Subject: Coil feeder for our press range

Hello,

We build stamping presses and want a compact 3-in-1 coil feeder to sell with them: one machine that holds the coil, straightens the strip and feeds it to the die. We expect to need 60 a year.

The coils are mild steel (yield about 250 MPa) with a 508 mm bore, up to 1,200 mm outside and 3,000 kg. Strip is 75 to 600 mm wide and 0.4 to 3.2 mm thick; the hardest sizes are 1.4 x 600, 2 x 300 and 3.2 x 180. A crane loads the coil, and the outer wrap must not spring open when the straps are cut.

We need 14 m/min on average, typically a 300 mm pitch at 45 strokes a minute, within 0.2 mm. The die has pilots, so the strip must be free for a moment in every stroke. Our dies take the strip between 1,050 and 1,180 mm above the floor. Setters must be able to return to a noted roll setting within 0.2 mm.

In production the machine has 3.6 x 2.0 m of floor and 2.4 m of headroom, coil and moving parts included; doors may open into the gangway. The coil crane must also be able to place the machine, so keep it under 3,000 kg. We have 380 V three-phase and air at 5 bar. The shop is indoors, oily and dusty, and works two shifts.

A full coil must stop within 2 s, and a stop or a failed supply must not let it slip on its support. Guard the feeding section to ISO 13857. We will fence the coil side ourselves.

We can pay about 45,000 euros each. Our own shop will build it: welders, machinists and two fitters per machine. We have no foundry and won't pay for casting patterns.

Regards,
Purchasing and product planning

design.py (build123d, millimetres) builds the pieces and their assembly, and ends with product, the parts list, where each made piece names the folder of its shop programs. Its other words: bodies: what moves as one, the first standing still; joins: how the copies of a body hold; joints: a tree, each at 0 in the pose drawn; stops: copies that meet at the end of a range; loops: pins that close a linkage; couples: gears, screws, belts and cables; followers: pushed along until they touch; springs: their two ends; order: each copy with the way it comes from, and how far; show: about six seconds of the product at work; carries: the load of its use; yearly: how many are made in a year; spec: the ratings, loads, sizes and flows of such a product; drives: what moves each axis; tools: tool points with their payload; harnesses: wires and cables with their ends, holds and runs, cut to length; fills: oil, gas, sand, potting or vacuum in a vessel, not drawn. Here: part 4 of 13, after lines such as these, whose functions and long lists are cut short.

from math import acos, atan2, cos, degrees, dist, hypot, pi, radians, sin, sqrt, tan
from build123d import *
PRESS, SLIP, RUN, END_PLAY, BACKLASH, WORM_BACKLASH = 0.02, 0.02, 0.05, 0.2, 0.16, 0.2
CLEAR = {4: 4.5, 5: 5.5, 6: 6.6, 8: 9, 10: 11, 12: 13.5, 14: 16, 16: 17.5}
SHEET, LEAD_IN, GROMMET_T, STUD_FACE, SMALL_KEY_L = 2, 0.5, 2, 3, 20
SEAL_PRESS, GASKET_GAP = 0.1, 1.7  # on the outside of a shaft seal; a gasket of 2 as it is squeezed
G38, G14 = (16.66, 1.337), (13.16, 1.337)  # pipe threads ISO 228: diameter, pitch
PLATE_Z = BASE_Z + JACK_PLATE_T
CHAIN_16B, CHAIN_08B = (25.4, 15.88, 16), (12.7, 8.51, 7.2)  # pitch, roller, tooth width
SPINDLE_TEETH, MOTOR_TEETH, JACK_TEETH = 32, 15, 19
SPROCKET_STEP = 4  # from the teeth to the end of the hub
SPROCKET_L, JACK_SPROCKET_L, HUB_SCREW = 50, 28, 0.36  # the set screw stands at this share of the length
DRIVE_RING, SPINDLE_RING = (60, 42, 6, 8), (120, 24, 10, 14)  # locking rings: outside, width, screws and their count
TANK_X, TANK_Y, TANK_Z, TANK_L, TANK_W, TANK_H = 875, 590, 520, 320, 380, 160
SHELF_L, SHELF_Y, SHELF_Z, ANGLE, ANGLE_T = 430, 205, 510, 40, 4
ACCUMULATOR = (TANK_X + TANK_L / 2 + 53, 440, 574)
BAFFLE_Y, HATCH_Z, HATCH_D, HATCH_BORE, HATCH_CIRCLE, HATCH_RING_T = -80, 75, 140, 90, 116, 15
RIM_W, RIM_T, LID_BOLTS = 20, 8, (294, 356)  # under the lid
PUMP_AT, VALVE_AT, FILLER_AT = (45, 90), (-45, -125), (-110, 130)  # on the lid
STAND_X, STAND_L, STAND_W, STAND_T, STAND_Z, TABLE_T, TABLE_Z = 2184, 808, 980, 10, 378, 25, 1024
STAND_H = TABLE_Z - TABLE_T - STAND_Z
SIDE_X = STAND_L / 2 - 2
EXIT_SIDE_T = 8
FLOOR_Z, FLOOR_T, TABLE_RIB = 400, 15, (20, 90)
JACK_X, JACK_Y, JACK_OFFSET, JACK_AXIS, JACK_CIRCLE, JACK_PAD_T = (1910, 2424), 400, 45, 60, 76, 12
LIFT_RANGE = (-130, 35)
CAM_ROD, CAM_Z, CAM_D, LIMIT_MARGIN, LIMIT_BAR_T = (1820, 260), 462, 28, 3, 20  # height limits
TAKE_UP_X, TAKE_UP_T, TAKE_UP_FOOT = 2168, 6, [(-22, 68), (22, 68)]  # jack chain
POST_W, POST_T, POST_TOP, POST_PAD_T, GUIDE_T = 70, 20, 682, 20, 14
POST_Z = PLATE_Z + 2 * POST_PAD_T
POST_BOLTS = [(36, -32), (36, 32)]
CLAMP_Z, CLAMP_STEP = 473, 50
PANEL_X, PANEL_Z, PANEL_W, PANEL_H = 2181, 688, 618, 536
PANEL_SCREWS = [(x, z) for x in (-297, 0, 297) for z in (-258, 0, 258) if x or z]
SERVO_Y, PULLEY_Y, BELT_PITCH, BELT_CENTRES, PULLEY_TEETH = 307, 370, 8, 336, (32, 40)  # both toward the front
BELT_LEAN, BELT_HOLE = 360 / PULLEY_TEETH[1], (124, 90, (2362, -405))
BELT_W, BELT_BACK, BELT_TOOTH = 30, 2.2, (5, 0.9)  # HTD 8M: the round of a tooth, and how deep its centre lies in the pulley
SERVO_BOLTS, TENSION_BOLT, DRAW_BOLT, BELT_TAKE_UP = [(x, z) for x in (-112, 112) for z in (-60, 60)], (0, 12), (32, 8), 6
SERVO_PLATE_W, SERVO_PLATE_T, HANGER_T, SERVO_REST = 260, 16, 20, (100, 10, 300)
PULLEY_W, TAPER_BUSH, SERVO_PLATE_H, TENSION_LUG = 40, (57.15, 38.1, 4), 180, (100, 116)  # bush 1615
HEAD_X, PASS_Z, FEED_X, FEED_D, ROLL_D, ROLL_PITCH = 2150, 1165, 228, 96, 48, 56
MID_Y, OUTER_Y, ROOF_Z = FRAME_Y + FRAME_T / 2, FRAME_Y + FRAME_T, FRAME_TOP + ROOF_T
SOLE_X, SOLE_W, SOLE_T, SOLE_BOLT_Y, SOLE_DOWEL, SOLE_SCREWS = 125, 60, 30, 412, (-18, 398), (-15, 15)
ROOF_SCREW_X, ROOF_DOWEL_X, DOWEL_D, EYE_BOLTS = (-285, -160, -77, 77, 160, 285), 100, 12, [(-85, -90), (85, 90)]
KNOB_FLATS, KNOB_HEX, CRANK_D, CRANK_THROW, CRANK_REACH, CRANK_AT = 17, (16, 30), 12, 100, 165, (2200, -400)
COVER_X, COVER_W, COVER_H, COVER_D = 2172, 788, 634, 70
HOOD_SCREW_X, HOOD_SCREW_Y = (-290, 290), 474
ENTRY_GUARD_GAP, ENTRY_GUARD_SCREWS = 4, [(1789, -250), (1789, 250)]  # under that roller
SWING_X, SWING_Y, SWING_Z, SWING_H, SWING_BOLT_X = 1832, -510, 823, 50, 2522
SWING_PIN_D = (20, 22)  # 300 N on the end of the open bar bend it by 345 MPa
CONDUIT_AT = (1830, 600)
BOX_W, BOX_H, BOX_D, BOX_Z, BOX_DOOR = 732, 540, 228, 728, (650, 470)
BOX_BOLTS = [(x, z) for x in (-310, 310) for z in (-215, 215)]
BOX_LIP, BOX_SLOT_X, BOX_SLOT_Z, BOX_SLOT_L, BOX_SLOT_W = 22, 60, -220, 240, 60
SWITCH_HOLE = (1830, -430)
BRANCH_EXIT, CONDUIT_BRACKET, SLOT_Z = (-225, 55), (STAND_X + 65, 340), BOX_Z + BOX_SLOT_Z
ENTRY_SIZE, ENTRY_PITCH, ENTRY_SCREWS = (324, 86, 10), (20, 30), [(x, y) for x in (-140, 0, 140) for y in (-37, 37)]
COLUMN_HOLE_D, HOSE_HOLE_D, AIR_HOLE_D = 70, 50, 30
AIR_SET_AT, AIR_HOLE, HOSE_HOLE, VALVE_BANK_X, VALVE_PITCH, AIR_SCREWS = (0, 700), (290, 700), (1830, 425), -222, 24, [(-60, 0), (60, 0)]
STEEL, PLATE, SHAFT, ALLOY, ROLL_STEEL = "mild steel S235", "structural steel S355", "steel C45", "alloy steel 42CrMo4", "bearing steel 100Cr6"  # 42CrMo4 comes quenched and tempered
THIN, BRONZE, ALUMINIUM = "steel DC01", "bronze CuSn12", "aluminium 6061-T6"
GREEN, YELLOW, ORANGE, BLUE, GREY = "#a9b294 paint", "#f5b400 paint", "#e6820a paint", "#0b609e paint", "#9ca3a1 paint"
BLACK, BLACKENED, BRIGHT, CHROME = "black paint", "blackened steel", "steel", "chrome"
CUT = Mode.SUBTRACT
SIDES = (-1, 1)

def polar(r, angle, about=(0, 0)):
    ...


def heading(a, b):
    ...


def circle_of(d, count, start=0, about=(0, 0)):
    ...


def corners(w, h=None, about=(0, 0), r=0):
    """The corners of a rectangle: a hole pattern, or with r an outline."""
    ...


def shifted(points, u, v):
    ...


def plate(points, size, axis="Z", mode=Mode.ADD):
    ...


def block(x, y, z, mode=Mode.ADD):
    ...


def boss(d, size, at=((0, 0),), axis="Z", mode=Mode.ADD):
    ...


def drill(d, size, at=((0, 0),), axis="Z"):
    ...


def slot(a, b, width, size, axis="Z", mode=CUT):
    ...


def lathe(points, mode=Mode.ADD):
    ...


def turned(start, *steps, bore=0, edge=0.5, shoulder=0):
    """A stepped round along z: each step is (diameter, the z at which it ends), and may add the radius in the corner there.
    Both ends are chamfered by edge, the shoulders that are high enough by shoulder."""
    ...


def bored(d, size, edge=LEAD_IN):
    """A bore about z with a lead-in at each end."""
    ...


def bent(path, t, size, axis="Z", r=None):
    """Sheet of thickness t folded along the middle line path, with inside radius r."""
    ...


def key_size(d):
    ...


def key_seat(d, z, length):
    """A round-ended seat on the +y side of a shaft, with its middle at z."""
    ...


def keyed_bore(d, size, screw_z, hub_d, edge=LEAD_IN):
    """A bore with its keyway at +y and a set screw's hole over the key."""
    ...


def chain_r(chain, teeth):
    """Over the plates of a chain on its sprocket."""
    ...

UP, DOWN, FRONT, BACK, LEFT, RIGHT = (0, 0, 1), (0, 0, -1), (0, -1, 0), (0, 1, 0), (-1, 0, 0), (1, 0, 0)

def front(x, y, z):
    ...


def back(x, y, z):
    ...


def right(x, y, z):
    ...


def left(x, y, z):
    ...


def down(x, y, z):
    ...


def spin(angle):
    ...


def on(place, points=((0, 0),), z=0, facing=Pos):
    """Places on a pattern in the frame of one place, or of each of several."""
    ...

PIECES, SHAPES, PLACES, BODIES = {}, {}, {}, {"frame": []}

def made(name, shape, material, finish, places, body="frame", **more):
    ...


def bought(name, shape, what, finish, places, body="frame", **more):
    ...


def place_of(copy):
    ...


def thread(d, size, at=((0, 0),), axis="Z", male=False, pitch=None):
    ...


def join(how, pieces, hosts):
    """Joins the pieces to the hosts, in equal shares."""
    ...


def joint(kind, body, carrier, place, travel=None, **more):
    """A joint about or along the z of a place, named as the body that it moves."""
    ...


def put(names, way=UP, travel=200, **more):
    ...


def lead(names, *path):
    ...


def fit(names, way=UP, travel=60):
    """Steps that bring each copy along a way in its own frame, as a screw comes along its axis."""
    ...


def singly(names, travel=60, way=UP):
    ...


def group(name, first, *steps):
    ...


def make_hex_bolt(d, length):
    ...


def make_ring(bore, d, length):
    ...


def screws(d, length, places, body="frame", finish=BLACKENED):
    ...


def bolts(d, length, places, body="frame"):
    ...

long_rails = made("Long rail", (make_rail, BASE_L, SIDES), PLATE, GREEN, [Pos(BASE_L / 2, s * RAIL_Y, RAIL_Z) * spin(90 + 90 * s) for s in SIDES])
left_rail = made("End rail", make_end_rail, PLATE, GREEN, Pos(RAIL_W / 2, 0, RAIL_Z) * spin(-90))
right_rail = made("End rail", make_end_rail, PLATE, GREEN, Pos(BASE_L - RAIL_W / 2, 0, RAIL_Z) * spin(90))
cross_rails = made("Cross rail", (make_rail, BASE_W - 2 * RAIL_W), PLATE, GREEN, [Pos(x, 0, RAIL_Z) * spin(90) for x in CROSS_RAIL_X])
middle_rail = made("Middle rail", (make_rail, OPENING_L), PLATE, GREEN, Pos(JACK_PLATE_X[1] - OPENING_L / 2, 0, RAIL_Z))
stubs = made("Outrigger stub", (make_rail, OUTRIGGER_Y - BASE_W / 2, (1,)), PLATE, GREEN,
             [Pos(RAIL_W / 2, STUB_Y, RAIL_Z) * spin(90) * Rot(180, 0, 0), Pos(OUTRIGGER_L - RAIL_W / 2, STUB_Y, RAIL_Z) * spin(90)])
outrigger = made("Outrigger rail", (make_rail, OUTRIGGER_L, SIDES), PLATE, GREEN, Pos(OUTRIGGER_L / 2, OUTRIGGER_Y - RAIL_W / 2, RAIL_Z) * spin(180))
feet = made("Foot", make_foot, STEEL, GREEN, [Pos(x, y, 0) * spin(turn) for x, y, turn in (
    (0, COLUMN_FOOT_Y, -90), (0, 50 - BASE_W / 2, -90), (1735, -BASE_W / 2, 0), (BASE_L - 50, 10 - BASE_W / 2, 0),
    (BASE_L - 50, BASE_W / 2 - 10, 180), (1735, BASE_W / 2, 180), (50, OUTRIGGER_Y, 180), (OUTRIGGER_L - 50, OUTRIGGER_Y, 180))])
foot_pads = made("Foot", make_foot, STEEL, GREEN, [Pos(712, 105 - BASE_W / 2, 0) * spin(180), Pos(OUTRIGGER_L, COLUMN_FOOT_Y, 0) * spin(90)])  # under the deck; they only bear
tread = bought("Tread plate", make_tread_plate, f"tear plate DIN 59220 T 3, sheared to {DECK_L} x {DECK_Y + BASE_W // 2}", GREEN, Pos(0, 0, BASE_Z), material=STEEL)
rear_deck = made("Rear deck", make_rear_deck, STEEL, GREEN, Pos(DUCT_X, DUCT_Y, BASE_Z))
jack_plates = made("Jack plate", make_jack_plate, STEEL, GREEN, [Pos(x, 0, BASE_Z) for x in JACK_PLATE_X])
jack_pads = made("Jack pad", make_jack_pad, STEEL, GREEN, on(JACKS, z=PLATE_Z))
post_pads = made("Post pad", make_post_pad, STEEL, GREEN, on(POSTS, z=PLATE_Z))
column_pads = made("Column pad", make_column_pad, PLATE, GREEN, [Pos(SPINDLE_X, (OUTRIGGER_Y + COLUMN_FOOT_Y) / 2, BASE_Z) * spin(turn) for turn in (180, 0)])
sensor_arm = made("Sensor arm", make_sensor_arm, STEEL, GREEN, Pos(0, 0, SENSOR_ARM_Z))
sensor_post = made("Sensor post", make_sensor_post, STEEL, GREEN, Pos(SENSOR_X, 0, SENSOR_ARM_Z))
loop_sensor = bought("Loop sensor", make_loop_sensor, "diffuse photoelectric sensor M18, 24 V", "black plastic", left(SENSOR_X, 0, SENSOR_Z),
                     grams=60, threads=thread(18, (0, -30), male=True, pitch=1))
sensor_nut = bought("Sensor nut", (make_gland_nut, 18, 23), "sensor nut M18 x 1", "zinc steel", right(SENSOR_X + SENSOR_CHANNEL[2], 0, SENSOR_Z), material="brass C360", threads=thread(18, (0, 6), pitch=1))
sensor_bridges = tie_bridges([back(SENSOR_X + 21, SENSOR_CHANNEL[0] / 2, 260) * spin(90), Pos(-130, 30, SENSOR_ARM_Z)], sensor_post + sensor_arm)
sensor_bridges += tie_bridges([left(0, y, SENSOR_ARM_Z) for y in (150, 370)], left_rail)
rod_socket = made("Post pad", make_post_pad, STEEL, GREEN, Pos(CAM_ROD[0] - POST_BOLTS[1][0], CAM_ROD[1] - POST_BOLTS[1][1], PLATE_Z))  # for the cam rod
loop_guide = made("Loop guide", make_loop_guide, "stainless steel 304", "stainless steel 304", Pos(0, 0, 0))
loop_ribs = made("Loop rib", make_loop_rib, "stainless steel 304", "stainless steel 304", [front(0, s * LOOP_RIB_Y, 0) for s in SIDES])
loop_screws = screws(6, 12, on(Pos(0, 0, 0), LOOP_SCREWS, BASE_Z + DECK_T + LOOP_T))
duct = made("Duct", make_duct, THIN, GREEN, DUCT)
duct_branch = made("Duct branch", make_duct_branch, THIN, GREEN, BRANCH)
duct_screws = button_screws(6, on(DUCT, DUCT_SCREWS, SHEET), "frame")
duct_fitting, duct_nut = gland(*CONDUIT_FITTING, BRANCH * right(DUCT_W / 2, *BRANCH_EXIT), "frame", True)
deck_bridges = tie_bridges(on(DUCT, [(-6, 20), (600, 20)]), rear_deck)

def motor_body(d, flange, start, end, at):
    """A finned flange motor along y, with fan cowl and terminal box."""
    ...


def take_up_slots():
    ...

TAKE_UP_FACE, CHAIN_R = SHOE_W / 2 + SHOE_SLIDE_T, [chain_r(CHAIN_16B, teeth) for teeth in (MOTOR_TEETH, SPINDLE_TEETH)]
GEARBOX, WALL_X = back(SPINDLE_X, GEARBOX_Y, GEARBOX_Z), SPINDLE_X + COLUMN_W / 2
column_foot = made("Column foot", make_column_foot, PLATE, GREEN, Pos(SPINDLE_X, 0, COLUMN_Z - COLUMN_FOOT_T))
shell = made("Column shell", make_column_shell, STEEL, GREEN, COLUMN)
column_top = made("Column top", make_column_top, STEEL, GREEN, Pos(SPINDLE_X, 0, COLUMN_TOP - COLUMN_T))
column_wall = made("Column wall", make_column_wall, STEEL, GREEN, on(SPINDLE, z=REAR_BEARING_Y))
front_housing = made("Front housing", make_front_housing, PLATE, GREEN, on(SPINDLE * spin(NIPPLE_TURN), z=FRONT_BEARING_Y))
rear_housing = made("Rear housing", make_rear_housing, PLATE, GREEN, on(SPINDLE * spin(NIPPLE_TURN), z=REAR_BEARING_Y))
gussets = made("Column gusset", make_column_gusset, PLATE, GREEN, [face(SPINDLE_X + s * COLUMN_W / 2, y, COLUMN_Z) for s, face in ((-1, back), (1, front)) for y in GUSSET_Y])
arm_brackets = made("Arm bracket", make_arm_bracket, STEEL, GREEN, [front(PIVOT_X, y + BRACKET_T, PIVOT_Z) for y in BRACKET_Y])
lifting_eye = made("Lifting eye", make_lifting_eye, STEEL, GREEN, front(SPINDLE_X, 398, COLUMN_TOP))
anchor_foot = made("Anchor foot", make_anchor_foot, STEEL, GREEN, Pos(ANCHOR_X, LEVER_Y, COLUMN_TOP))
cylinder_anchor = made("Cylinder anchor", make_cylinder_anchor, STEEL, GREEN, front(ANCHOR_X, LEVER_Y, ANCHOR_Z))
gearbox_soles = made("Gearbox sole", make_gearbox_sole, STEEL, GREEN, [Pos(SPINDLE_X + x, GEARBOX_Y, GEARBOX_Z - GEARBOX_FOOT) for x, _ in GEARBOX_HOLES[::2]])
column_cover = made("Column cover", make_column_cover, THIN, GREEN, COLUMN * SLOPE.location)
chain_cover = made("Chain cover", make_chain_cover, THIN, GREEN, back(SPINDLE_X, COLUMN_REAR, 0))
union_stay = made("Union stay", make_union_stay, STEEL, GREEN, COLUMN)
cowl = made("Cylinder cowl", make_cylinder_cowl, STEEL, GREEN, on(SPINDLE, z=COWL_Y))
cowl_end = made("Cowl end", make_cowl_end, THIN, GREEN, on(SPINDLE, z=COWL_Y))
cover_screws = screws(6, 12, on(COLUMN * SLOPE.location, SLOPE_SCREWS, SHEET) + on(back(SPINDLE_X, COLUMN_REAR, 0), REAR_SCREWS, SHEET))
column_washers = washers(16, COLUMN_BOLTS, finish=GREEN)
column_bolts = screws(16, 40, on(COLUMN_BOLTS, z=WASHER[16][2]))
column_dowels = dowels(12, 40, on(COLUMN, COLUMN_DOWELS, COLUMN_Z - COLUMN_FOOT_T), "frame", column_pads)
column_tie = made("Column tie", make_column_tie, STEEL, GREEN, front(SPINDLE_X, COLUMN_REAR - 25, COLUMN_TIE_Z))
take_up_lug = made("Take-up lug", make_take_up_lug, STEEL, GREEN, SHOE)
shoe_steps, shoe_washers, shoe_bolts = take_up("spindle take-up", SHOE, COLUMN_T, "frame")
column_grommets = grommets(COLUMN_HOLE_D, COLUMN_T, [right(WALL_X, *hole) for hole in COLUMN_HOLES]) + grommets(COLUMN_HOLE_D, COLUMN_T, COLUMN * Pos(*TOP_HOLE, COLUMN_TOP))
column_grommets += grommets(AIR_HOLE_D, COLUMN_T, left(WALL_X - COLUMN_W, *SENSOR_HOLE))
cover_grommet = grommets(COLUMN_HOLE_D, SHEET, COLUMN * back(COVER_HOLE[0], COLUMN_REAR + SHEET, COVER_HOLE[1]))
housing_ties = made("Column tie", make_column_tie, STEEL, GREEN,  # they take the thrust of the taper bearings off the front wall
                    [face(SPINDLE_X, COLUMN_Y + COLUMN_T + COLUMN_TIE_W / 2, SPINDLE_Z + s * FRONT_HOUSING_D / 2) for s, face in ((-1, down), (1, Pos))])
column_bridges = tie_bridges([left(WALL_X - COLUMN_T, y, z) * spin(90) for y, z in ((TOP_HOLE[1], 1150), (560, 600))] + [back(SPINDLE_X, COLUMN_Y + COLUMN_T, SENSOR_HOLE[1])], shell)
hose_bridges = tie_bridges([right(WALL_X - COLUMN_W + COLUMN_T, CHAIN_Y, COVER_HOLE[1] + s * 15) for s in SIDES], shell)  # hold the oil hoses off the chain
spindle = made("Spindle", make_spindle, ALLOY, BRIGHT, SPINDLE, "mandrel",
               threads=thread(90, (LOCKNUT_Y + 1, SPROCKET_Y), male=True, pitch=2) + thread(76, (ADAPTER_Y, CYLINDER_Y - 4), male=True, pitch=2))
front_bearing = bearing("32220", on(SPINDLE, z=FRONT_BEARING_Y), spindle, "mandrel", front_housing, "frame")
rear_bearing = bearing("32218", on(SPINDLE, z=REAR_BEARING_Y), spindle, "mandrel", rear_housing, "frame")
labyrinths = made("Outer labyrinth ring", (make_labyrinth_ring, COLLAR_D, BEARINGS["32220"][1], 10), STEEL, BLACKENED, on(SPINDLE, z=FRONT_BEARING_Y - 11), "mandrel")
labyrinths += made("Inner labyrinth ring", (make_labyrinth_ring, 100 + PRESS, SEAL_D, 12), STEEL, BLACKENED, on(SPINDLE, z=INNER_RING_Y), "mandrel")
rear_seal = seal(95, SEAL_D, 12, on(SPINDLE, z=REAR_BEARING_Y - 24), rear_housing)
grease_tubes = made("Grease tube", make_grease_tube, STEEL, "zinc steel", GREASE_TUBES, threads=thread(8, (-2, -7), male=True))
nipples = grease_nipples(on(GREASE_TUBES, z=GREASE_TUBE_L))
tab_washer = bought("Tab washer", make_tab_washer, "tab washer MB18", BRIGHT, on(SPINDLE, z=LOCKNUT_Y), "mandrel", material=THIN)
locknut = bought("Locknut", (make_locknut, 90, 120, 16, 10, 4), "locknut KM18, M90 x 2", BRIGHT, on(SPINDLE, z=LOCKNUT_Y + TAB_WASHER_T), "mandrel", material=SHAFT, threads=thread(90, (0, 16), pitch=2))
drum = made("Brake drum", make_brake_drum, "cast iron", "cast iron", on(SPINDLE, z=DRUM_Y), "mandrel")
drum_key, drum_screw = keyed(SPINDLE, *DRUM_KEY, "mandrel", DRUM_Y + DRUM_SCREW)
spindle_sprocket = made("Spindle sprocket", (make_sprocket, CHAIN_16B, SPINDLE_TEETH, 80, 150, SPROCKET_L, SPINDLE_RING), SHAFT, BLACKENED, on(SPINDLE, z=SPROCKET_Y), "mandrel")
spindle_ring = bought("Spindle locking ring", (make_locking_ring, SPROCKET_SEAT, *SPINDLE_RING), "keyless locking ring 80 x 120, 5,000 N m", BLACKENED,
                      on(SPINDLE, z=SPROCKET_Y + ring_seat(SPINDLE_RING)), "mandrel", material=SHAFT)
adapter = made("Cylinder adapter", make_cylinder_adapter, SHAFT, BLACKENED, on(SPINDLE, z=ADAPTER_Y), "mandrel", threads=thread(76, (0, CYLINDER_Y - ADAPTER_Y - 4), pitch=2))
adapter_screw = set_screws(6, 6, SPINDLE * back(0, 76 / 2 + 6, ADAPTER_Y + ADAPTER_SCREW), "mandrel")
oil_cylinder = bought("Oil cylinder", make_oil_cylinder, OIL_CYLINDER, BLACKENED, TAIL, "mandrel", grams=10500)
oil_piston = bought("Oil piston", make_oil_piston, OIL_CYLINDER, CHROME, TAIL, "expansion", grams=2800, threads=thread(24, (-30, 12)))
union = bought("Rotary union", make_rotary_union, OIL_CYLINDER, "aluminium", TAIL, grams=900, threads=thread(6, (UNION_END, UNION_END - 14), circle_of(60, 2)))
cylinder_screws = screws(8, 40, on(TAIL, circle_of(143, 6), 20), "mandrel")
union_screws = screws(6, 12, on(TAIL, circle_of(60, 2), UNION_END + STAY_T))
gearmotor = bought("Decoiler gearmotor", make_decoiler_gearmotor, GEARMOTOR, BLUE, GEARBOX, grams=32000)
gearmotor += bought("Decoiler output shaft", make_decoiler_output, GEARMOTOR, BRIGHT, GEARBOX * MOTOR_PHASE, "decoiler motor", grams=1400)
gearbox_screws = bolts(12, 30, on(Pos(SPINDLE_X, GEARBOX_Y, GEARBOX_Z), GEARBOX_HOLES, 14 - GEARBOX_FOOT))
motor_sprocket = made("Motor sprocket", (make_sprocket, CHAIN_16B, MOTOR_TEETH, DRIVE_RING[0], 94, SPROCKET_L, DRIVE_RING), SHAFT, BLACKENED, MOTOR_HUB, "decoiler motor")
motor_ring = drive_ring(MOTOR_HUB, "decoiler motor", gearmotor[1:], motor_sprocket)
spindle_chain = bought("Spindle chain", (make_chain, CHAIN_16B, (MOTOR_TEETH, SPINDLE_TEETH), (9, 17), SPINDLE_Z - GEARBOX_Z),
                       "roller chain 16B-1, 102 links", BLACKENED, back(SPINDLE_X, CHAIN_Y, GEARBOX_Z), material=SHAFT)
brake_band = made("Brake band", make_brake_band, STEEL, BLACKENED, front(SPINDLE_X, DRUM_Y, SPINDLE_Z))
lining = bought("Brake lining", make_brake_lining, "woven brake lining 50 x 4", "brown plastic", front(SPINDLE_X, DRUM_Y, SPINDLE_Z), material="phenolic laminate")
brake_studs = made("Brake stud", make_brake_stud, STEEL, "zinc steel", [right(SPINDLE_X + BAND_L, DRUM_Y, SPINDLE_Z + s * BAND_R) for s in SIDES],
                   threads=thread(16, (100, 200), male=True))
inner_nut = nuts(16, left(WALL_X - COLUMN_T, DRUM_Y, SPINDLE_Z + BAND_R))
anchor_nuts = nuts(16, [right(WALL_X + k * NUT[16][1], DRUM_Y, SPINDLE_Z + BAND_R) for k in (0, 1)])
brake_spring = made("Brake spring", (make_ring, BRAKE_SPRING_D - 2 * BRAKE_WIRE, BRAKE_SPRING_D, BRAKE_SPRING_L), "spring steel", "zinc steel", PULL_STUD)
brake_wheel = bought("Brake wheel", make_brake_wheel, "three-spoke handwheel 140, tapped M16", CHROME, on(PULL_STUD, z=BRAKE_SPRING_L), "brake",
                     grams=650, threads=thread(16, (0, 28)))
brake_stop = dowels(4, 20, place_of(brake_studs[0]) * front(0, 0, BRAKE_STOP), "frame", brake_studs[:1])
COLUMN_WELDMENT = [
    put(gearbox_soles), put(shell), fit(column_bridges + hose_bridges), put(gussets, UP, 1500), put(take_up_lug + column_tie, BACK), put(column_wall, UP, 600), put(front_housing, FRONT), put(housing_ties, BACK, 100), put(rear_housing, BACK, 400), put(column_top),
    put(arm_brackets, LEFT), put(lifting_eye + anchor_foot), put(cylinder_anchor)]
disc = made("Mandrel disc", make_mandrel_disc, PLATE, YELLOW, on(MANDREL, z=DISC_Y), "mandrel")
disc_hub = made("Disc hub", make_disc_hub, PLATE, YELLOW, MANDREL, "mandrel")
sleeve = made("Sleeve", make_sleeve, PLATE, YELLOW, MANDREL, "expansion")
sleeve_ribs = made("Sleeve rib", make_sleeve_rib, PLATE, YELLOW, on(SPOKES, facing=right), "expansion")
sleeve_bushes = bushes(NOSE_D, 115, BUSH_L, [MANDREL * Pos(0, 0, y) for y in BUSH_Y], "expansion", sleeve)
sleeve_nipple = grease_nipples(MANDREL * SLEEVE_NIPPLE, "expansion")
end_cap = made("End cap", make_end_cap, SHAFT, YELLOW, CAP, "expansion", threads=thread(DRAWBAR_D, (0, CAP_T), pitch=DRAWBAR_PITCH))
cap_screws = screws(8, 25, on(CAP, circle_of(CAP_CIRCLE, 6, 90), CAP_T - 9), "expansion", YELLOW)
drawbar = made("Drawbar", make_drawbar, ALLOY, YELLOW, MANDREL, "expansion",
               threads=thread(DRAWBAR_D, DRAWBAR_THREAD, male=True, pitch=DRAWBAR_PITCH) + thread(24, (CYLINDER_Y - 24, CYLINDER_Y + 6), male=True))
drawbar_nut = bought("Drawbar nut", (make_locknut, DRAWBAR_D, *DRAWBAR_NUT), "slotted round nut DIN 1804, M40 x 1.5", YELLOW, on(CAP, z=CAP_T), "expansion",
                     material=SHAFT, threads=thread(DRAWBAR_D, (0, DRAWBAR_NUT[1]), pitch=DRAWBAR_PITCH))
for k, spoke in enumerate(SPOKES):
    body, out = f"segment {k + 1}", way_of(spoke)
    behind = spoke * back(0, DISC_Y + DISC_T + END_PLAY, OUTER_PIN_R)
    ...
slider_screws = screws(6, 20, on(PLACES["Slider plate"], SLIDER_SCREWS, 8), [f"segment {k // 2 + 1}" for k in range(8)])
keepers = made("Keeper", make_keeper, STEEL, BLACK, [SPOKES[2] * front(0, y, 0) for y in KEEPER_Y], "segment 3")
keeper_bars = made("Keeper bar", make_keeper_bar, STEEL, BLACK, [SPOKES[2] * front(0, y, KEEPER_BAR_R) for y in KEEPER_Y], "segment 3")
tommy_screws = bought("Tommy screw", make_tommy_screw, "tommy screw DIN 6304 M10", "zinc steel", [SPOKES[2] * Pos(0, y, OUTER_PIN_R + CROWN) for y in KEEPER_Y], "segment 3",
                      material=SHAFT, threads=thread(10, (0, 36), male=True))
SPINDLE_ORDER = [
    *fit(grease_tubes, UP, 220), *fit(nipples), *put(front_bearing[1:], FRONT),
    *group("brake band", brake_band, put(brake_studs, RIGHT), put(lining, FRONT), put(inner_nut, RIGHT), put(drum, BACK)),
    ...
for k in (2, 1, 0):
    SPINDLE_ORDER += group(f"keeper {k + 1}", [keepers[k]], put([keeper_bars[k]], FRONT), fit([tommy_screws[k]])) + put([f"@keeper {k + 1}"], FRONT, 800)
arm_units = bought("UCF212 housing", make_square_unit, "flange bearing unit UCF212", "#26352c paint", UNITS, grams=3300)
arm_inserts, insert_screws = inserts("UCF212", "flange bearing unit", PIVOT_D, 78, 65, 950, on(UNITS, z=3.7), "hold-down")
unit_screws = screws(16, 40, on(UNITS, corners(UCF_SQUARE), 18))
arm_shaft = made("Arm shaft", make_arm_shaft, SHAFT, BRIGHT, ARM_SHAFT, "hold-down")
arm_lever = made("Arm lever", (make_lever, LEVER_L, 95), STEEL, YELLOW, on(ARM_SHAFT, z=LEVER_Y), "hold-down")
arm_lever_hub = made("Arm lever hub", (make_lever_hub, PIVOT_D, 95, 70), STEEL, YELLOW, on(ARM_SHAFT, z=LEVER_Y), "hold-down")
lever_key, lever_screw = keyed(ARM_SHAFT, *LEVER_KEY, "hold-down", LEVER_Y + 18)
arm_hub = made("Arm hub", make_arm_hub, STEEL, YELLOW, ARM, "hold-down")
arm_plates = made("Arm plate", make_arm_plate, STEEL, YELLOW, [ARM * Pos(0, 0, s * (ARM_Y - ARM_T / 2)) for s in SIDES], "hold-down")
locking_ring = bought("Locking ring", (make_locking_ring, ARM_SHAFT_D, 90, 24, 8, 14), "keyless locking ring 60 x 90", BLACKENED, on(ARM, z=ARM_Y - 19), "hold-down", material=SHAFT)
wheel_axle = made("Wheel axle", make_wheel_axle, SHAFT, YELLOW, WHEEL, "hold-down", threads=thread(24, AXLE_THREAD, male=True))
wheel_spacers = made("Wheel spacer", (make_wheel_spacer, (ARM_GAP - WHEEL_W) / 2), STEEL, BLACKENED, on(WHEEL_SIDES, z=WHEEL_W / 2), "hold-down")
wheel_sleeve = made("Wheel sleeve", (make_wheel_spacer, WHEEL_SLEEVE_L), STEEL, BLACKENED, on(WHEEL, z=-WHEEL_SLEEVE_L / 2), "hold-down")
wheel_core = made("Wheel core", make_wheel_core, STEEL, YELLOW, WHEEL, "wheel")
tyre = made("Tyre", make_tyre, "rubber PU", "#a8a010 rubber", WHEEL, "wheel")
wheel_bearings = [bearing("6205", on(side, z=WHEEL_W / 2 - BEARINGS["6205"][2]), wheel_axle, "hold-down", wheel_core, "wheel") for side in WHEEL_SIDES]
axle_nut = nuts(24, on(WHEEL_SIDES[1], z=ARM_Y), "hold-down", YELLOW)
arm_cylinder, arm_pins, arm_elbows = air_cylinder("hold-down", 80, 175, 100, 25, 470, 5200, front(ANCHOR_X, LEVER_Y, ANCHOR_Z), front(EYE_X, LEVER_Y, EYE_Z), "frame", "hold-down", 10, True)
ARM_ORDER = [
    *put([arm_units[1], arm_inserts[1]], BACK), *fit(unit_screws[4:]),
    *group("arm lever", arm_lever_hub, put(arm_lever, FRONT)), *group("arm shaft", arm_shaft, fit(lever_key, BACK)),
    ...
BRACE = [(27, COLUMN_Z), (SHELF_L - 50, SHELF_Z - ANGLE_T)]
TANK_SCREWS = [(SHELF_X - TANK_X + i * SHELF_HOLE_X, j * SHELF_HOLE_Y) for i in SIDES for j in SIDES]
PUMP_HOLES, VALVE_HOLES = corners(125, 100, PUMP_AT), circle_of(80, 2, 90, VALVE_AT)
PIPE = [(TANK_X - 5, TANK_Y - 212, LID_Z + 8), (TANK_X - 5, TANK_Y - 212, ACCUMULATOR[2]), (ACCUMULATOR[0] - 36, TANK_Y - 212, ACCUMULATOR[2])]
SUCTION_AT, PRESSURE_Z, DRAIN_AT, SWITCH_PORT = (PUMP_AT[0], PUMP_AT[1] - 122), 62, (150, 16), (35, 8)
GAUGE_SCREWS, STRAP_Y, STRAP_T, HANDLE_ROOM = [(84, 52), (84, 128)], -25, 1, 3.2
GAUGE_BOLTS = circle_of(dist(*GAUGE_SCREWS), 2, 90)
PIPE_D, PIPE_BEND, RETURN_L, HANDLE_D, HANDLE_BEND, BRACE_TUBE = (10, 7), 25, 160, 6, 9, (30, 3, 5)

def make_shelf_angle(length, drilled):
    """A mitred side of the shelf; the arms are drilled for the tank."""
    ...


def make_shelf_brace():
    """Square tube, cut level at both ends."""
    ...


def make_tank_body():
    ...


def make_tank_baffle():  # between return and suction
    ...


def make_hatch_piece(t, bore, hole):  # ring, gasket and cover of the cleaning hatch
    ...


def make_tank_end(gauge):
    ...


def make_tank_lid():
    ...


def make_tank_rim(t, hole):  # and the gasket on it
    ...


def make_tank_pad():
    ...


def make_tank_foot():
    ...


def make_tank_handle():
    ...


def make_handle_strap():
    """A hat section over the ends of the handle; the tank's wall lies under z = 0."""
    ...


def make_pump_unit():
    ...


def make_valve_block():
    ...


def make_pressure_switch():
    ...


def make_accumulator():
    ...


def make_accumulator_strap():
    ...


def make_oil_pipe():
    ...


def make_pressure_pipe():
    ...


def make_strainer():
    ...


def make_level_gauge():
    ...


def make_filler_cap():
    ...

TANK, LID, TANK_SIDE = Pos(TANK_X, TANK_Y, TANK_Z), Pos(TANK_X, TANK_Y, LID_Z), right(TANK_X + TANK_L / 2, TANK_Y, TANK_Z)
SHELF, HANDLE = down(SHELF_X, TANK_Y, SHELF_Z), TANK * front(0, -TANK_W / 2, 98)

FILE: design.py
shelf_arms = made("Shelf arm", (make_shelf_angle, SHELF_L, True), STEEL, GREEN, [SHELF * spin(turn) * Pos(0, -SHELF_Y, 0) for turn in (180, 0)])
shelf_ties = made("Shelf tie", (make_shelf_angle, 2 * SHELF_Y, False), STEEL, GREEN, [SHELF * Pos(s * SHELF_L / 2, 0, 0) * spin(90 * s) for s in SIDES])
braces = made("Shelf brace", make_shelf_brace, STEEL, GREEN, [front(WALL_X + BRACE[0][0], TANK_Y + s * (SHELF_Y - ANGLE_T - 15), BRACE[0][1]) * spin(heading(*BRACE)) for s in SIDES])
tank_body = made("Tank body", make_tank_body, STEEL, BLUE, TANK)
tank_ends = made("Tank end", (make_tank_end, False), STEEL, BLUE, left(TANK_X - TANK_L / 2, TANK_Y, TANK_Z))
tank_ends += made("Tank gauge end", (make_tank_end, True), STEEL, BLUE, TANK_SIDE)
HATCH = TANK * back(0, TANK_W / 2, HATCH_Z)
tank_baffle = made("Tank baffle", make_tank_baffle, STEEL, BRIGHT, TANK * front(0, BAFFLE_Y, 0))
hatch_ring = made("Hatch ring", (make_hatch_piece, HATCH_RING_T, HATCH_BORE, 6), STEEL, BLUE, HATCH)
hatch_gasket = made("Hatch gasket", (make_hatch_piece, SHEET, HATCH_BORE, CLEAR[6]), "rubber NBR", "black rubber", on(HATCH, z=HATCH_RING_T))
hatch_cover = made("Hatch cover", (make_hatch_piece, 5, 0, CLEAR[6]), STEEL, BLUE, on(HATCH, z=HATCH_RING_T + GASKET_GAP))
hatch_screws = screws(6, 20, on(place_of(hatch_cover[0]), circle_of(HATCH_CIRCLE, 6), 5))
tank_rim = made("Tank rim", (make_tank_rim, RIM_T, 8), STEEL, BRIGHT, on(TANK, z=TANK_H - GASKET_GAP - RIM_T))
lid_gasket = made("Lid gasket", (make_tank_rim, SHEET, CLEAR[8]), "rubber NBR", "black rubber", on(TANK, z=TANK_H - GASKET_GAP))
tank_lid = made("Tank lid", make_tank_lid, STEEL, BLUE, LID)
lid_bolts = bolts(8, 18, on(LID, corners(*LID_BOLTS)))
tank_pad = made("Tank pad", make_tank_pad, STEEL, BLUE, LID, threads=thread(30, (10, 0), [FILLER_AT], pitch=1.5))
tank_feet = made("Tank foot", make_tank_foot, STEEL, BLUE, on(TANK, [(x, 0) for x, _ in TANK_SCREWS[::2]]))
tank_handle = made("Tank handle", make_tank_handle, STEEL, BLUE, on(HANDLE, z=HANDLE_ROOM), "tank handle")
handle_strap = made("Handle strap", make_handle_strap, THIN, BLUE, HANDLE)
pump = bought("Pump unit", make_pump_unit, "gear pump 4 l/min with motor 380 V 0.75 kW with thermal protector", "dark grey paint", on(LID, [PUMP_AT], 10), grams=12500)
valve_block = bought("Valve block", make_valve_block, "NG6 valve 24 V on a block with relief valve, check valve and dump valve", "dark grey paint", on(LID, [VALVE_AT], 10), grams=4500,
                     threads=thread(G14[0], (SWITCH_PORT[0], SWITCH_PORT[0] - 12), [(SWITCH_PORT[1], PRESSURE_Z)], "X", pitch=G14[1]))
pressure_switch = bought("Pressure switch", make_pressure_switch, "pressure switch with display, 100 bar, G1/4, 24 V", BRIGHT, place_of(valve_block[0]) * right(*SWITCH_PORT, PRESSURE_Z),
                         grams=220, threads=thread(G14[0], (0, -10), male=True, pitch=G14[1]))
accumulator = bought("Accumulator", make_accumulator, "bladder accumulator 1 l, 70 bar", "#8b8f80 paint", back(*ACCUMULATOR), grams=4500)
strap = made("Accumulator strap", make_accumulator_strap, STEEL, "zinc steel", back(ACCUMULATOR[0], TANK_Y + STRAP_Y, ACCUMULATOR[2]))
oil_pipe = made("Oil pipe", make_oil_pipe, STEEL, BLACKENED, Pos(*PIPE[1]))
pressure_pipe = made("Pressure pipe", make_pressure_pipe, STEEL, BLACKENED, on(LID, z=10 + PRESSURE_Z))
return_pipe = made("Return pipe", (make_ring, *PIPE_D[::-1], RETURN_L), STEEL, BLACKENED, on(LID, [VALVE_AT], 20, down))
strainer = bought("Strainer", make_strainer, "suction strainer on a 15 pipe, with tank seal", "zinc steel", on(LID, [SUCTION_AT], 10), grams=200)
drain_boss = made("Drain boss", (make_ring, 12, 24, 12), STEEL, BLUE, on(TANK_SIDE, [DRAIN_AT]))
gauge_bosses = made("Drain boss", SHAPES["Drain boss"], STEEL, BLUE, on(TANK_SIDE, GAUGE_SCREWS, -3, down))  # inside, for the level gauge
drain_plug = bought("Drain plug", (make_hex_bolt, 12, 12), "drain plug M12 with bonded sealing ring", "zinc steel", on(TANK_SIDE, [DRAIN_AT], 12),  # the ring lies under its head
                    material=STEEL, threads=thread(12, (0, -12), male=True))
level_gauge = bought("Level gauge", make_level_gauge, "oil level gauge 76 with two hollow bolts M12 and NBR seals", "aluminium",
                     TANK_SIDE * Pos(GAUGE_SCREWS[0][0], (GAUGE_SCREWS[0][1] + GAUGE_SCREWS[1][1]) / 2, 0), grams=160, threads=thread(12, (-3, -15), GAUGE_BOLTS, male=True))
filler = bought("Filler cap", make_filler_cap, "filler breather M30 x 1.5", "black plastic", on(LID, [FILLER_AT], 10), grams=50, threads=thread(30, (0, -12), male=True, pitch=1.5))
pump_screws = bolts(8, 18, on(LID, PUMP_HOLES + VALVE_HOLES, 20))
tank_screws = screws(6, 12, on(TANK, TANK_SCREWS, SHELF_Z - ANGLE_T - TANK_Z, down))
join("weld", shelf_ties[:1], shell)
join("weld", shelf_arms * 2, shelf_ties)
join("weld", braces, shelf_arms)
join("weld", braces, column_foot)
join("weld", tank_ends + tank_rim + tank_feet + handle_strap + tank_baffle + hatch_ring, tank_body)
join("weld", tank_ends, tank_rim)
join("weld", tank_pad + strap, tank_lid + tank_ends[1:])
join("weld", drain_boss, tank_ends[1:])
join("crimp", oil_pipe + pressure_pipe + return_pipe, valve_block)  # screwed cutting rings
join("crimp", oil_pipe + pressure_pipe + strainer, accumulator + pump * 2)  # screwed cutting rings
joint("hinge", "tank handle", "frame", HANDLE * left(0, 0, HANDLE_ROOM), slack=True)

DECOILER_ORDER = [
    *group("column", column_foot, *COLUMN_WELDMENT, put(shelf_ties[:1], RIGHT), put(shelf_arms, RIGHT), put(braces, RIGHT, 500), put(shelf_ties[1:], RIGHT)), *put(["@column"]),
    *singly(column_washers), *singly(column_bolts), *fit(column_dowels + column_grommets),
    *SPINDLE_ORDER, *ARM_ORDER,
    *group("power unit", tank_body, fit(tank_ends), put(tank_feet, DOWN), fit(tank_handle + hatch_ring + drain_boss + gauge_bosses), fit(handle_strap), put(tank_baffle), put(tank_rim), put(strap, RIGHT),
           put(lid_gasket), group("tank lid", tank_lid, put(tank_pad)), put(["@tank lid"]), fit(lid_bolts),
           fit(level_gauge + hatch_gasket), fit(hatch_cover), fit(drain_plug + hatch_screws),
           put(accumulator, FRONT, 300), put(oil_pipe, LEFT, 400), group("pump", valve_block, fit(pressure_switch), put(return_pipe, DOWN), put(pressure_pipe, BACK), put(pump, RIGHT, 300), put(strainer, DOWN)),
           put(["@pump"]), singly(pump_screws, 19), put(filler)),
    *put(["@power unit"], RIGHT, 500), *[step for screw, (_, y) in zip(tank_screws, TANK_SCREWS) for step in lead([screw], (0, 0, -14), (0, -y / 2, 0), (0, 0, -60))]]


# ---- Stand and its height drive
STAND_IN = STAND_W - 2 * STAND_T
JACK_HOLES, LIFT_MOTOR_HOLES = corners(150, 90, (10, 0)), corners(80, 70)
LINE_X, LINE_Z, LINE_Y, LIFT_MOTOR_Y, JACK_CHAIN_Y = [x + JACK_OFFSET for x in JACK_X], FLOOR_Z + JACK_AXIS, 300, 120, -180
JACK_TEETH_Z, JACK_CHAIN_TOP = JACK_SPROCKET_L - SPROCKET_STEP - CHAIN_08B[2] / 2, LINE_Z + chain_r(CHAIN_08B, JACK_TEETH)
LIMIT_Z, LIMIT_HOLES = [CAM_Z - end + s * LIMIT_MARGIN for end, s in zip(LIFT_RANGE, SIDES)], [(-10, -36), (10, -36)]

FLANGE_Z, CAM_ROD_Z = PLATE_Z + JACK_PAD_T, PLATE_Z + 20
FLANGE_H, FLANGE_T, JACK_BOSS = 41, 15, 62
LINE_KEYS = [(16, 16 - LINE_Y, SMALL_KEY_L), (16, LINE_Y - 16, SMALL_KEY_L), (25, JACK_CHAIN_Y, 32), (25, LIFT_MOTOR_Y, 32)]
SOLE_BOLTS, SOLE_DOWELS = corners(2 * SOLE_X, 2 * SOLE_BOLT_Y), [(s * (SOLE_X + SOLE_DOWEL[0]), s * SOLE_DOWEL[1]) for s in SIDES]
HOOD_SCREWS = [(COVER_X + x, s * HOOD_SCREW_Y) for s in SIDES for x in HOOD_SCREW_X]
REDUCER_SPIGOT, REDUCER_HOLES = 130, circle_of(165, 4, 45)  # planetary square 142
PULLEY_D = [BELT_PITCH * teeth / pi - 1.37 for teeth in PULLEY_TEETH]
SERVO_X, SERVO_Z = polar(BELT_CENTRES, -90 - BELT_LEAN, (HEAD_X + FEED_X, PASS_Z - FEED_D / 2))
HANGER_SILL = -SERVO_PLATE_H / 2 - BELT_TAKE_UP - SERVO_REST[1]


def make_stand_front():
    with BuildPart() as p:
        block(STAND_L, (0, STAND_H), (-STAND_T, 0))
        middle = (PANEL_X - STAND_X, PANEL_Z - STAND_Z)
        plate(corners(PANEL_W - 56, PANEL_H - 52, middle, 20), (-STAND_T, 0), mode=CUT)
        drill(6, (-STAND_T, 0), shifted(PANEL_SCREWS, *middle))
        drill(10, (-STAND_T, 0), [(SWING_BOLT_X - STAND_X, SWING_Z - STAND_Z)])
        drill(40, (-STAND_T, 0), shifted([CONDUIT_AT], -STAND_X, -STAND_Z))  # M40 x 1.5
    return p.part


def make_stand_rear():
    with BuildPart() as p:
        block(STAND_L, (0, STAND_H), (-STAND_T, 0))
        drill(8, (-STAND_T, 0), shifted(BOX_BOLTS, 0, BOX_Z - STAND_Z))
        drill(6, (-STAND_T, 0), shifted(ENTRY_SCREWS, -BOX_SLOT_X, SLOT_Z - STAND_Z))
        slot(*circle_of(BOX_SLOT_L, 2, 0, (-BOX_SLOT_X, SLOT_Z - STAND_Z)), BOX_SLOT_W, (-STAND_T, 0))
        plate(corners(520, 200, (0, 820 - STAND_Z), 30), (-STAND_T, 0), mode=CUT)  # lightening hole, which the box closes
    return p.part


def make_stand_side(entry):
    with BuildPart() as p:
        block(STAND_IN, (0, STAND_H), (-STAND_T if entry else -EXIT_SIDE_T, 0))
        if entry:  # for the air set
            drill(6, (-STAND_T, 0), shifted(AIR_SCREWS, -AIR_SET_AT[0], AIR_SET_AT[1] + 25 - STAND_Z))
            drill(AIR_HOLE_D, (-STAND_T, 0), [(-AIR_HOLE[0], AIR_HOLE[1] - STAND_Z)])
    return p.part


def make_stand_floor():
    with BuildPart() as p:
        block((STAND_T - SIDE_X, SIDE_X - EXIT_SIDE_T), STAND_IN, (-FLOOR_T, 0))
        for x in JACK_X:
            for y in (-JACK_Y, JACK_Y):
                drill(62, (-FLOOR_T, 0), [(x - STAND_X, y)])
                drill(12, (-FLOOR_T, 0), shifted(JACK_HOLES, x - STAND_X, y))
        drill(8, (-FLOOR_T, 0), shifted(LIFT_MOTOR_HOLES, LINE_X[0] - STAND_X, LIFT_MOTOR_Y))
        drill(8, (-FLOOR_T, 0), [(TAKE_UP_X - STAND_X + x, JACK_CHAIN_Y - out) for x, out in TAKE_UP_FOOT])
        drill(CAM_D + 4, (-FLOOR_T, 0), shifted([CAM_ROD], -STAND_X, 0))
        plate(corners(380, 380, (60, 70), 30), (-FLOOR_T, 0), mode=CUT)
    return p.part


def make_stand_top():
    with BuildPart() as p:
        block((-STAND_L / 2 - 17, STAND_L / 2 + 7), STAND_W + 8, (-TABLE_T, 0))
        drill(12, (-TABLE_T, 0), shifted(SOLE_BOLTS, HEAD_X - STAND_X, 0))
        drill(DOWEL_D, (-TABLE_T, 0), shifted(SOLE_DOWELS, HEAD_X - STAND_X, 0))
        drill(6, (-TABLE_T, 0), shifted(HOOD_SCREWS + ENTRY_GUARD_SCREWS, -STAND_X, 0))
        plate(shifted(corners(*BELT_HOLE, 12), -STAND_X, 0), (-TABLE_T, 0), mode=CUT)  # the belt slips off past the ends of its pulleys
        drill(20, (-TABLE_T, 0), [hole for x in SOLE_SCREWS for hole in corners(2 * SOLE_X, 2 * MID_Y, (HEAD_X - STAND_X + x, 0))])  # under the screws of the side plates
        drill(28, (-TABLE_T, 0), shifted([CRANK_AT], -STAND_X, 0))  # keeps the crank
        drill(HOSE_HOLE_D, (-TABLE_T, 0), shifted([HOSE_HOLE, SWITCH_HOLE], -STAND_X, 0))  # for air hoses and the door switch's cable
    return p.part


def make_table_rib():  # under the back-up rollers
    t, h = TABLE_RIB
    side = [(STAND_IN / 2 - 10, 0), (STAND_IN / 2 - 10, -h / 3), (150, -h)]
    with BuildPart() as p:
        plate(side + [(-y, z) for y, z in side[::-1]], t)
    return p.part


def make_lifting_lug():
    with BuildPart() as p:
        plate([(0, -62), (14, -62), (24, -45, 12), (78, -45, 44), (78, 45, 44), (24, 45, 12), (14, 62), (0, 62)], 20)
        drill(54, 20, [(34, 0)])
    return p.part


def make_guide_pad():
    with BuildPart() as p:
        block(POST_W + 30, (0, 450), (0, GUIDE_T + 6))
        block(POST_W + 2 * END_PLAY, (0, 450), (GUIDE_T, GUIDE_T + 6), CUT)
        drill(12, (0, GUIDE_T), [(0, CLAMP_Z - STAND_Z + k * CLAMP_STEP) for k in range(7)])
    return p.part


def make_post():
    with BuildPart() as p:
        block(POST_W, (0, POST_TOP - POST_Z), (0, POST_T))
        slot((0, 45), (0, CLAMP_Z + 2 * CLAMP_STEP + LIFT_RANGE[1] - POST_Z - 1), 14, (0, POST_T))
    return p.part


def make_post_foot():
    with BuildPart() as p:
        block((0, 48), 90, (0, POST_PAD_T))
        drill(CLEAR[12], (0, POST_PAD_T), POST_BOLTS)
    return p.part


def make_post_gusset():
    with BuildPart() as p:
        plate([(0, 0), (27, 0), (4, 175), (0, 175)], 8)
    return p.part


def make_jack_flange():
    with BuildPart() as p:
        turned(0, (100, FLANGE_T), (42, FLANGE_H), edge=1, shoulder=1)
        bored(24, (0, FLANGE_H))
        drill(CLEAR[10], (0, FLANGE_T), circle_of(JACK_CIRCLE, 4, 30))
        drill(6, 50, [(0, 28)], "Y")
    return p.part


def make_jack_case():
    with BuildPart() as p:
        plate(corners(180, 120, (10, 0), 10), (0, 15))
        turned(-JACK_BOSS, (60, 0), (112, 100), (60, 115), edge=2)
        boss(56, 130, [(JACK_OFFSET, JACK_AXIS)], "Y")
        drill(30.1, (-JACK_BOSS, 115))
        drill(16.1, 130, [(JACK_OFFSET, JACK_AXIS)], "Y")
        drill(CLEAR[12], (0, 15), JACK_HOLES)
    return p.part


def make_jack_screw():
    turns = [point for z in range(FLANGE_H + 3, FLANGE_H + 165, 6) for point in ((15, z), (12, z + 0.8), (12, z + 3), (15, z + 3.8))]
    with BuildPart() as p:
        lathe([(0, 3), (12, 3), (12, FLANGE_H), (15, FLANGE_H), *turns, (15, 352), (0, 352)])
        drill(6, 50, [(0, 28)], "Y")
    return p.part


def make_jack_input():
    with BuildPart() as p:
        turned(-60, (16, JACK_Y - LINE_Y - 1))
        key_seat(16, JACK_Y - LINE_Y - 16, SMALL_KEY_L)
    return p.part


def make_jack_coupling():
    with BuildPart() as p:
        turned(-30, (36, 30))
        keyed_bore(16, 60, (-16, 16), 36)
    return p.part


def make_line_shaft():
    with BuildPart() as p:
        turned(-LINE_Y, (16, 64 - LINE_Y), (25, LINE_Y - 64), (16, LINE_Y), shoulder=1)
        for seat in LINE_KEYS:
            key_seat(*seat)
    return p.part


def make_lift_gearmotor():
    with BuildPart() as p:
        plate([(-60, 10 - JACK_AXIS), (84, 10 - JACK_AXIS), (84, 60, 12), (-60, 60, 25)], 50)
        boss(78, 87)
        block(120, (-JACK_AXIS, 10 - JACK_AXIS), 87)
        boss(50, (58, 80), [(50, 0)], "Y")
        motor_body(140, 160, 78, 300, (50, 0))  # IEC 71 B5
        drill(40.1, 90)
        drill(61, 30.1)
        drill(CLEAR[8], (-JACK_AXIS, 10 - JACK_AXIS), LIFT_MOTOR_HOLES, "Y")
    return p.part


def make_lift_output():
    with BuildPart() as p:
        turned(-46, (40, -15), (60, 15), (40, 46), bore=25)
        block(8, (0, 15.8), 92, CUT)
    return p.part


def make_servo_hanger():
    """The servo goes through it tail first, straight from the stand's front opening; the notch passes its sockets"""
    half, top = SERVO_PLATE_W / 2, TABLE_Z - TABLE_T - SERVO_Z
    with BuildPart() as p:
        plate([(-half, -half, 15), (half, -half, 15), (half, top), (-half, top), (-160, 20, 15), (-160, -32, 15)], (-HANGER_T, 0))
        plate([(-96, HANGER_SILL, 15), (96, HANGER_SILL, 15), (96, 88, 15), (-96, 88, 15), (-96, 20, 6), (-136, 20, 10), (-136, -32, 10), (-96, -32, 6)], (-HANGER_T, 0), mode=CUT)
        drill(12, (-HANGER_T, 0), SERVO_BOLTS)
    return p.part


def make_servo_rest():
    """The servo slides on it, and lies there with its slots before the threads of the hanger"""
    w, t, length = SERVO_REST
    with BuildPart() as p:
        block(w, (HANGER_SILL, HANGER_SILL + t), (-length - 2, -2))
    return p.part


def make_tension_lug():
    """One bolt pushes the servo plate down and tightens the belt; the other draws it up, so that the belt comes off"""
    with BuildPart() as p:
        block((-20, 50), TENSION_LUG, (0, 30))
        drill(12, TENSION_LUG, [TENSION_BOLT], "Y")
        drill(CLEAR[8], TENSION_LUG, [DRAW_BOLT], "Y")
    return p.part


def make_servo_plate():
    with BuildPart() as p:
        plate(corners(SERVO_PLATE_W, SERVO_PLATE_H, r=10), (0, SERVO_PLATE_T))
        drill(REDUCER_SPIGOT, (0, SERVO_PLATE_T))  # planetary square 142 mount
        drill(10, (0, SERVO_PLATE_T), REDUCER_HOLES)
        drill(8, (SERVO_PLATE_H / 2 - 25, SERVO_PLATE_H / 2), [DRAW_BOLT], "Y")
        for x, z in SERVO_BOLTS:
            slot((x, z - BELT_TAKE_UP), (x, z + BELT_TAKE_UP), CLEAR[12], (0, SERVO_PLATE_T))
    return p.part


def make_servo():
    with BuildPart() as p:
        turned(-300, (170, -190), (138, -15), (REDUCER_SPIGOT - RUN, 12))
        plate(corners(142, r=8), (-15, 0))
        plate(corners(180, r=22), (-345, -140))  # servo 180
        boss(110, (-385, -345))
        boss(40, (0, 130), [(0, -310)], "X")
        boss(28, (0, 90), [(0, -366)], "X")
        drill(CLEAR[10], (-15, 0), REDUCER_HOLES)
        drill(40.1, (-60, 12))
    return p.part


def make_servo_output():
    with BuildPart() as p:
        turned(-60, (40, PULLEY_Y + 40 - SERVO_Y))
        key_seat(40, PULLEY_Y + 20 - SERVO_Y, 32)
    return p.part


def pulley_grooves(d, teeth, first, size):
    """The first groove lies so many pitches from +x."""
    tooth, sunk = BELT_TOOTH
    with BuildSketch(Plane.XY.offset(size[0])) as grooves:
        with PolarLocations(d / 2, teeth, 360 * first / teeth):
            SlotCenterToCenter(2 * sunk, tooth + END_PLAY)
    extrude(grooves.sketch, size[1] - size[0], mode=CUT)


def bush_cone(length, oversize=0, mode=Mode.ADD):
    """The outside of the taper bush with its two screws, from the outer face of the pulley."""
    r, slope = (TAPER_BUSH[0] + oversize) / 2, tan(radians(TAPER_BUSH[2]))
    lathe([(0, PULLEY_W - length), (r - length * slope, PULLEY_W - length), (r, PULLEY_W), (0, PULLEY_W)], mode)
    boss(9.5, (PULLEY_W - 16, PULLEY_W), circle_of(TAPER_BUSH[0] - 3, 2), mode=mode)


def make_servo_pulley():  # its flanges guide the belt
    with BuildPart() as p:
        turned(0, (PULLEY_D[0] + 10, 3), (PULLEY_D[0], PULLEY_W - 3), (PULLEY_D[0] + 10, PULLEY_W))
        pulley_grooves(PULLEY_D[0], PULLEY_TEETH[0], 0.5, (3, PULLEY_W - 3))
        bush_cone(PULLEY_W, mode=CUT)
    return p.part


def make_taper_bush():  # as tightened
    width, _, _, depth = key_size(40)
    with BuildPart() as p:
        bush_cone(TAPER_BUSH[1], 2 * PRESS)
        drill(40 - 2 * PRESS, (0, PULLEY_W))
        block(width, (0, 20 + depth), (0, PULLEY_W), CUT)
        drill(5, (PULLEY_W - 5, PULLEY_W), circle_of(TAPER_BUSH[0] - 3, 2))
    return p.part


def make_feed_pulley():  # without flanges, so that the belt slides on from the side
    with BuildPart() as p:
        turned(0, (PULLEY_D[1], PULLEY_W), bore=DRIVE_RING[0])
        pulley_grooves(PULLEY_D[1], PULLEY_TEETH[1], 0, (0, PULLEY_W))
    return p.part


def make_conduit_bracket():
    with BuildPart() as p:
        plate([(-35, FLOOR_Z - SLOT_Z), (35, FLOOR_Z - SLOT_Z), (35, 35, 10), (-35, 35, 10)], (-8, 0))
        drill(40, (-8, 0))  # M40 x 1.5
    return p.part


def make_knuckle(swings):
    """The heel of the one that swings meets the stand at a right angle."""
    wall = STAND_FRONT - SWING_Y
    with BuildPart() as p:
        plate([(-wall, -17, 6), (17, -17, 6), *([(17, wall - 2, 6), (-wall, wall - 2, 19)] if swings else [(17, wall), (-wall, wall)])], (0, SWING_H))
        drill(SWING_PIN_D[swings], (0, SWING_H))
    return p.part


def make_take_up_stand():
    middle, foot = TAKE_UP_FACE + TAKE_UP_T / 2, FLOOR_Z - JACK_CHAIN_TOP + TAKE_UP_T / 2
    with BuildPart() as p:
        bent([(130, middle), (foot, middle), (foot, 84)], TAKE_UP_T, 80, "Y", 8)
        take_up_slots()
        drill(CLEAR[8], (foot - TAKE_UP_T, foot + TAKE_UP_T), TAKE_UP_FOOT, "X")
    return p.part


def make_cam_rod():
    with BuildPart() as p:
        turned(-18, (12, -3), (9.4, 0), (16, CAM_Z - CAM_ROD_Z), edge=1.2)
        lathe(shifted([(0, -14), (CAM_D / 2 - 4, -14), (CAM_D / 2, -6), (CAM_D / 2, 6), (CAM_D / 2 - 4, 14), (0, 14)], 0, CAM_Z - CAM_ROD_Z))
    return p.part


def make_limit_pad():
    with BuildPart() as p:
        block(40, (8, 8 + LIMIT_BAR_T), (-70, -22))
        drill(4, (8, 23), LIMIT_HOLES, "Y")
    return p.part


def make_limit_switch():
    with BuildPart() as p:
        plate(corners(34, 48, (0, -52), 2), 16, "Y")
        boss(14, (-28, -19))
        drill(10.1, (-28, -19))
        drill(4.3, 16, LIMIT_HOLES, "Y")
    return p.part


def make_limit_plunger():
    with BuildPart() as p:
        boss(10, (-24, -7))
        boss(12, 5, [(0, -6)], "Y")
    return p.part


def make_stand_panel():
    with BuildPart() as p:
        plate(corners(PANEL_W, PANEL_H, r=10), (0, 3))
        drill(CLEAR[6], (0, 3), PANEL_SCREWS)
    return p.part


STAND_FRONT, SERVO, LINES = -STAND_W / 2, front(SERVO_X, -SERVO_Y, SERVO_Z), [back(x, 0, LINE_Z) for x in LINE_X]
stand_floor = made("Stand floor", make_stand_floor, STEEL, GREEN, Pos(STAND_X, 0, FLOOR_Z), "height")
stand_sides = made("Stand entry side", (make_stand_side, True), STEEL, GREEN, left(STAND_X - SIDE_X, 0, STAND_Z), "height")
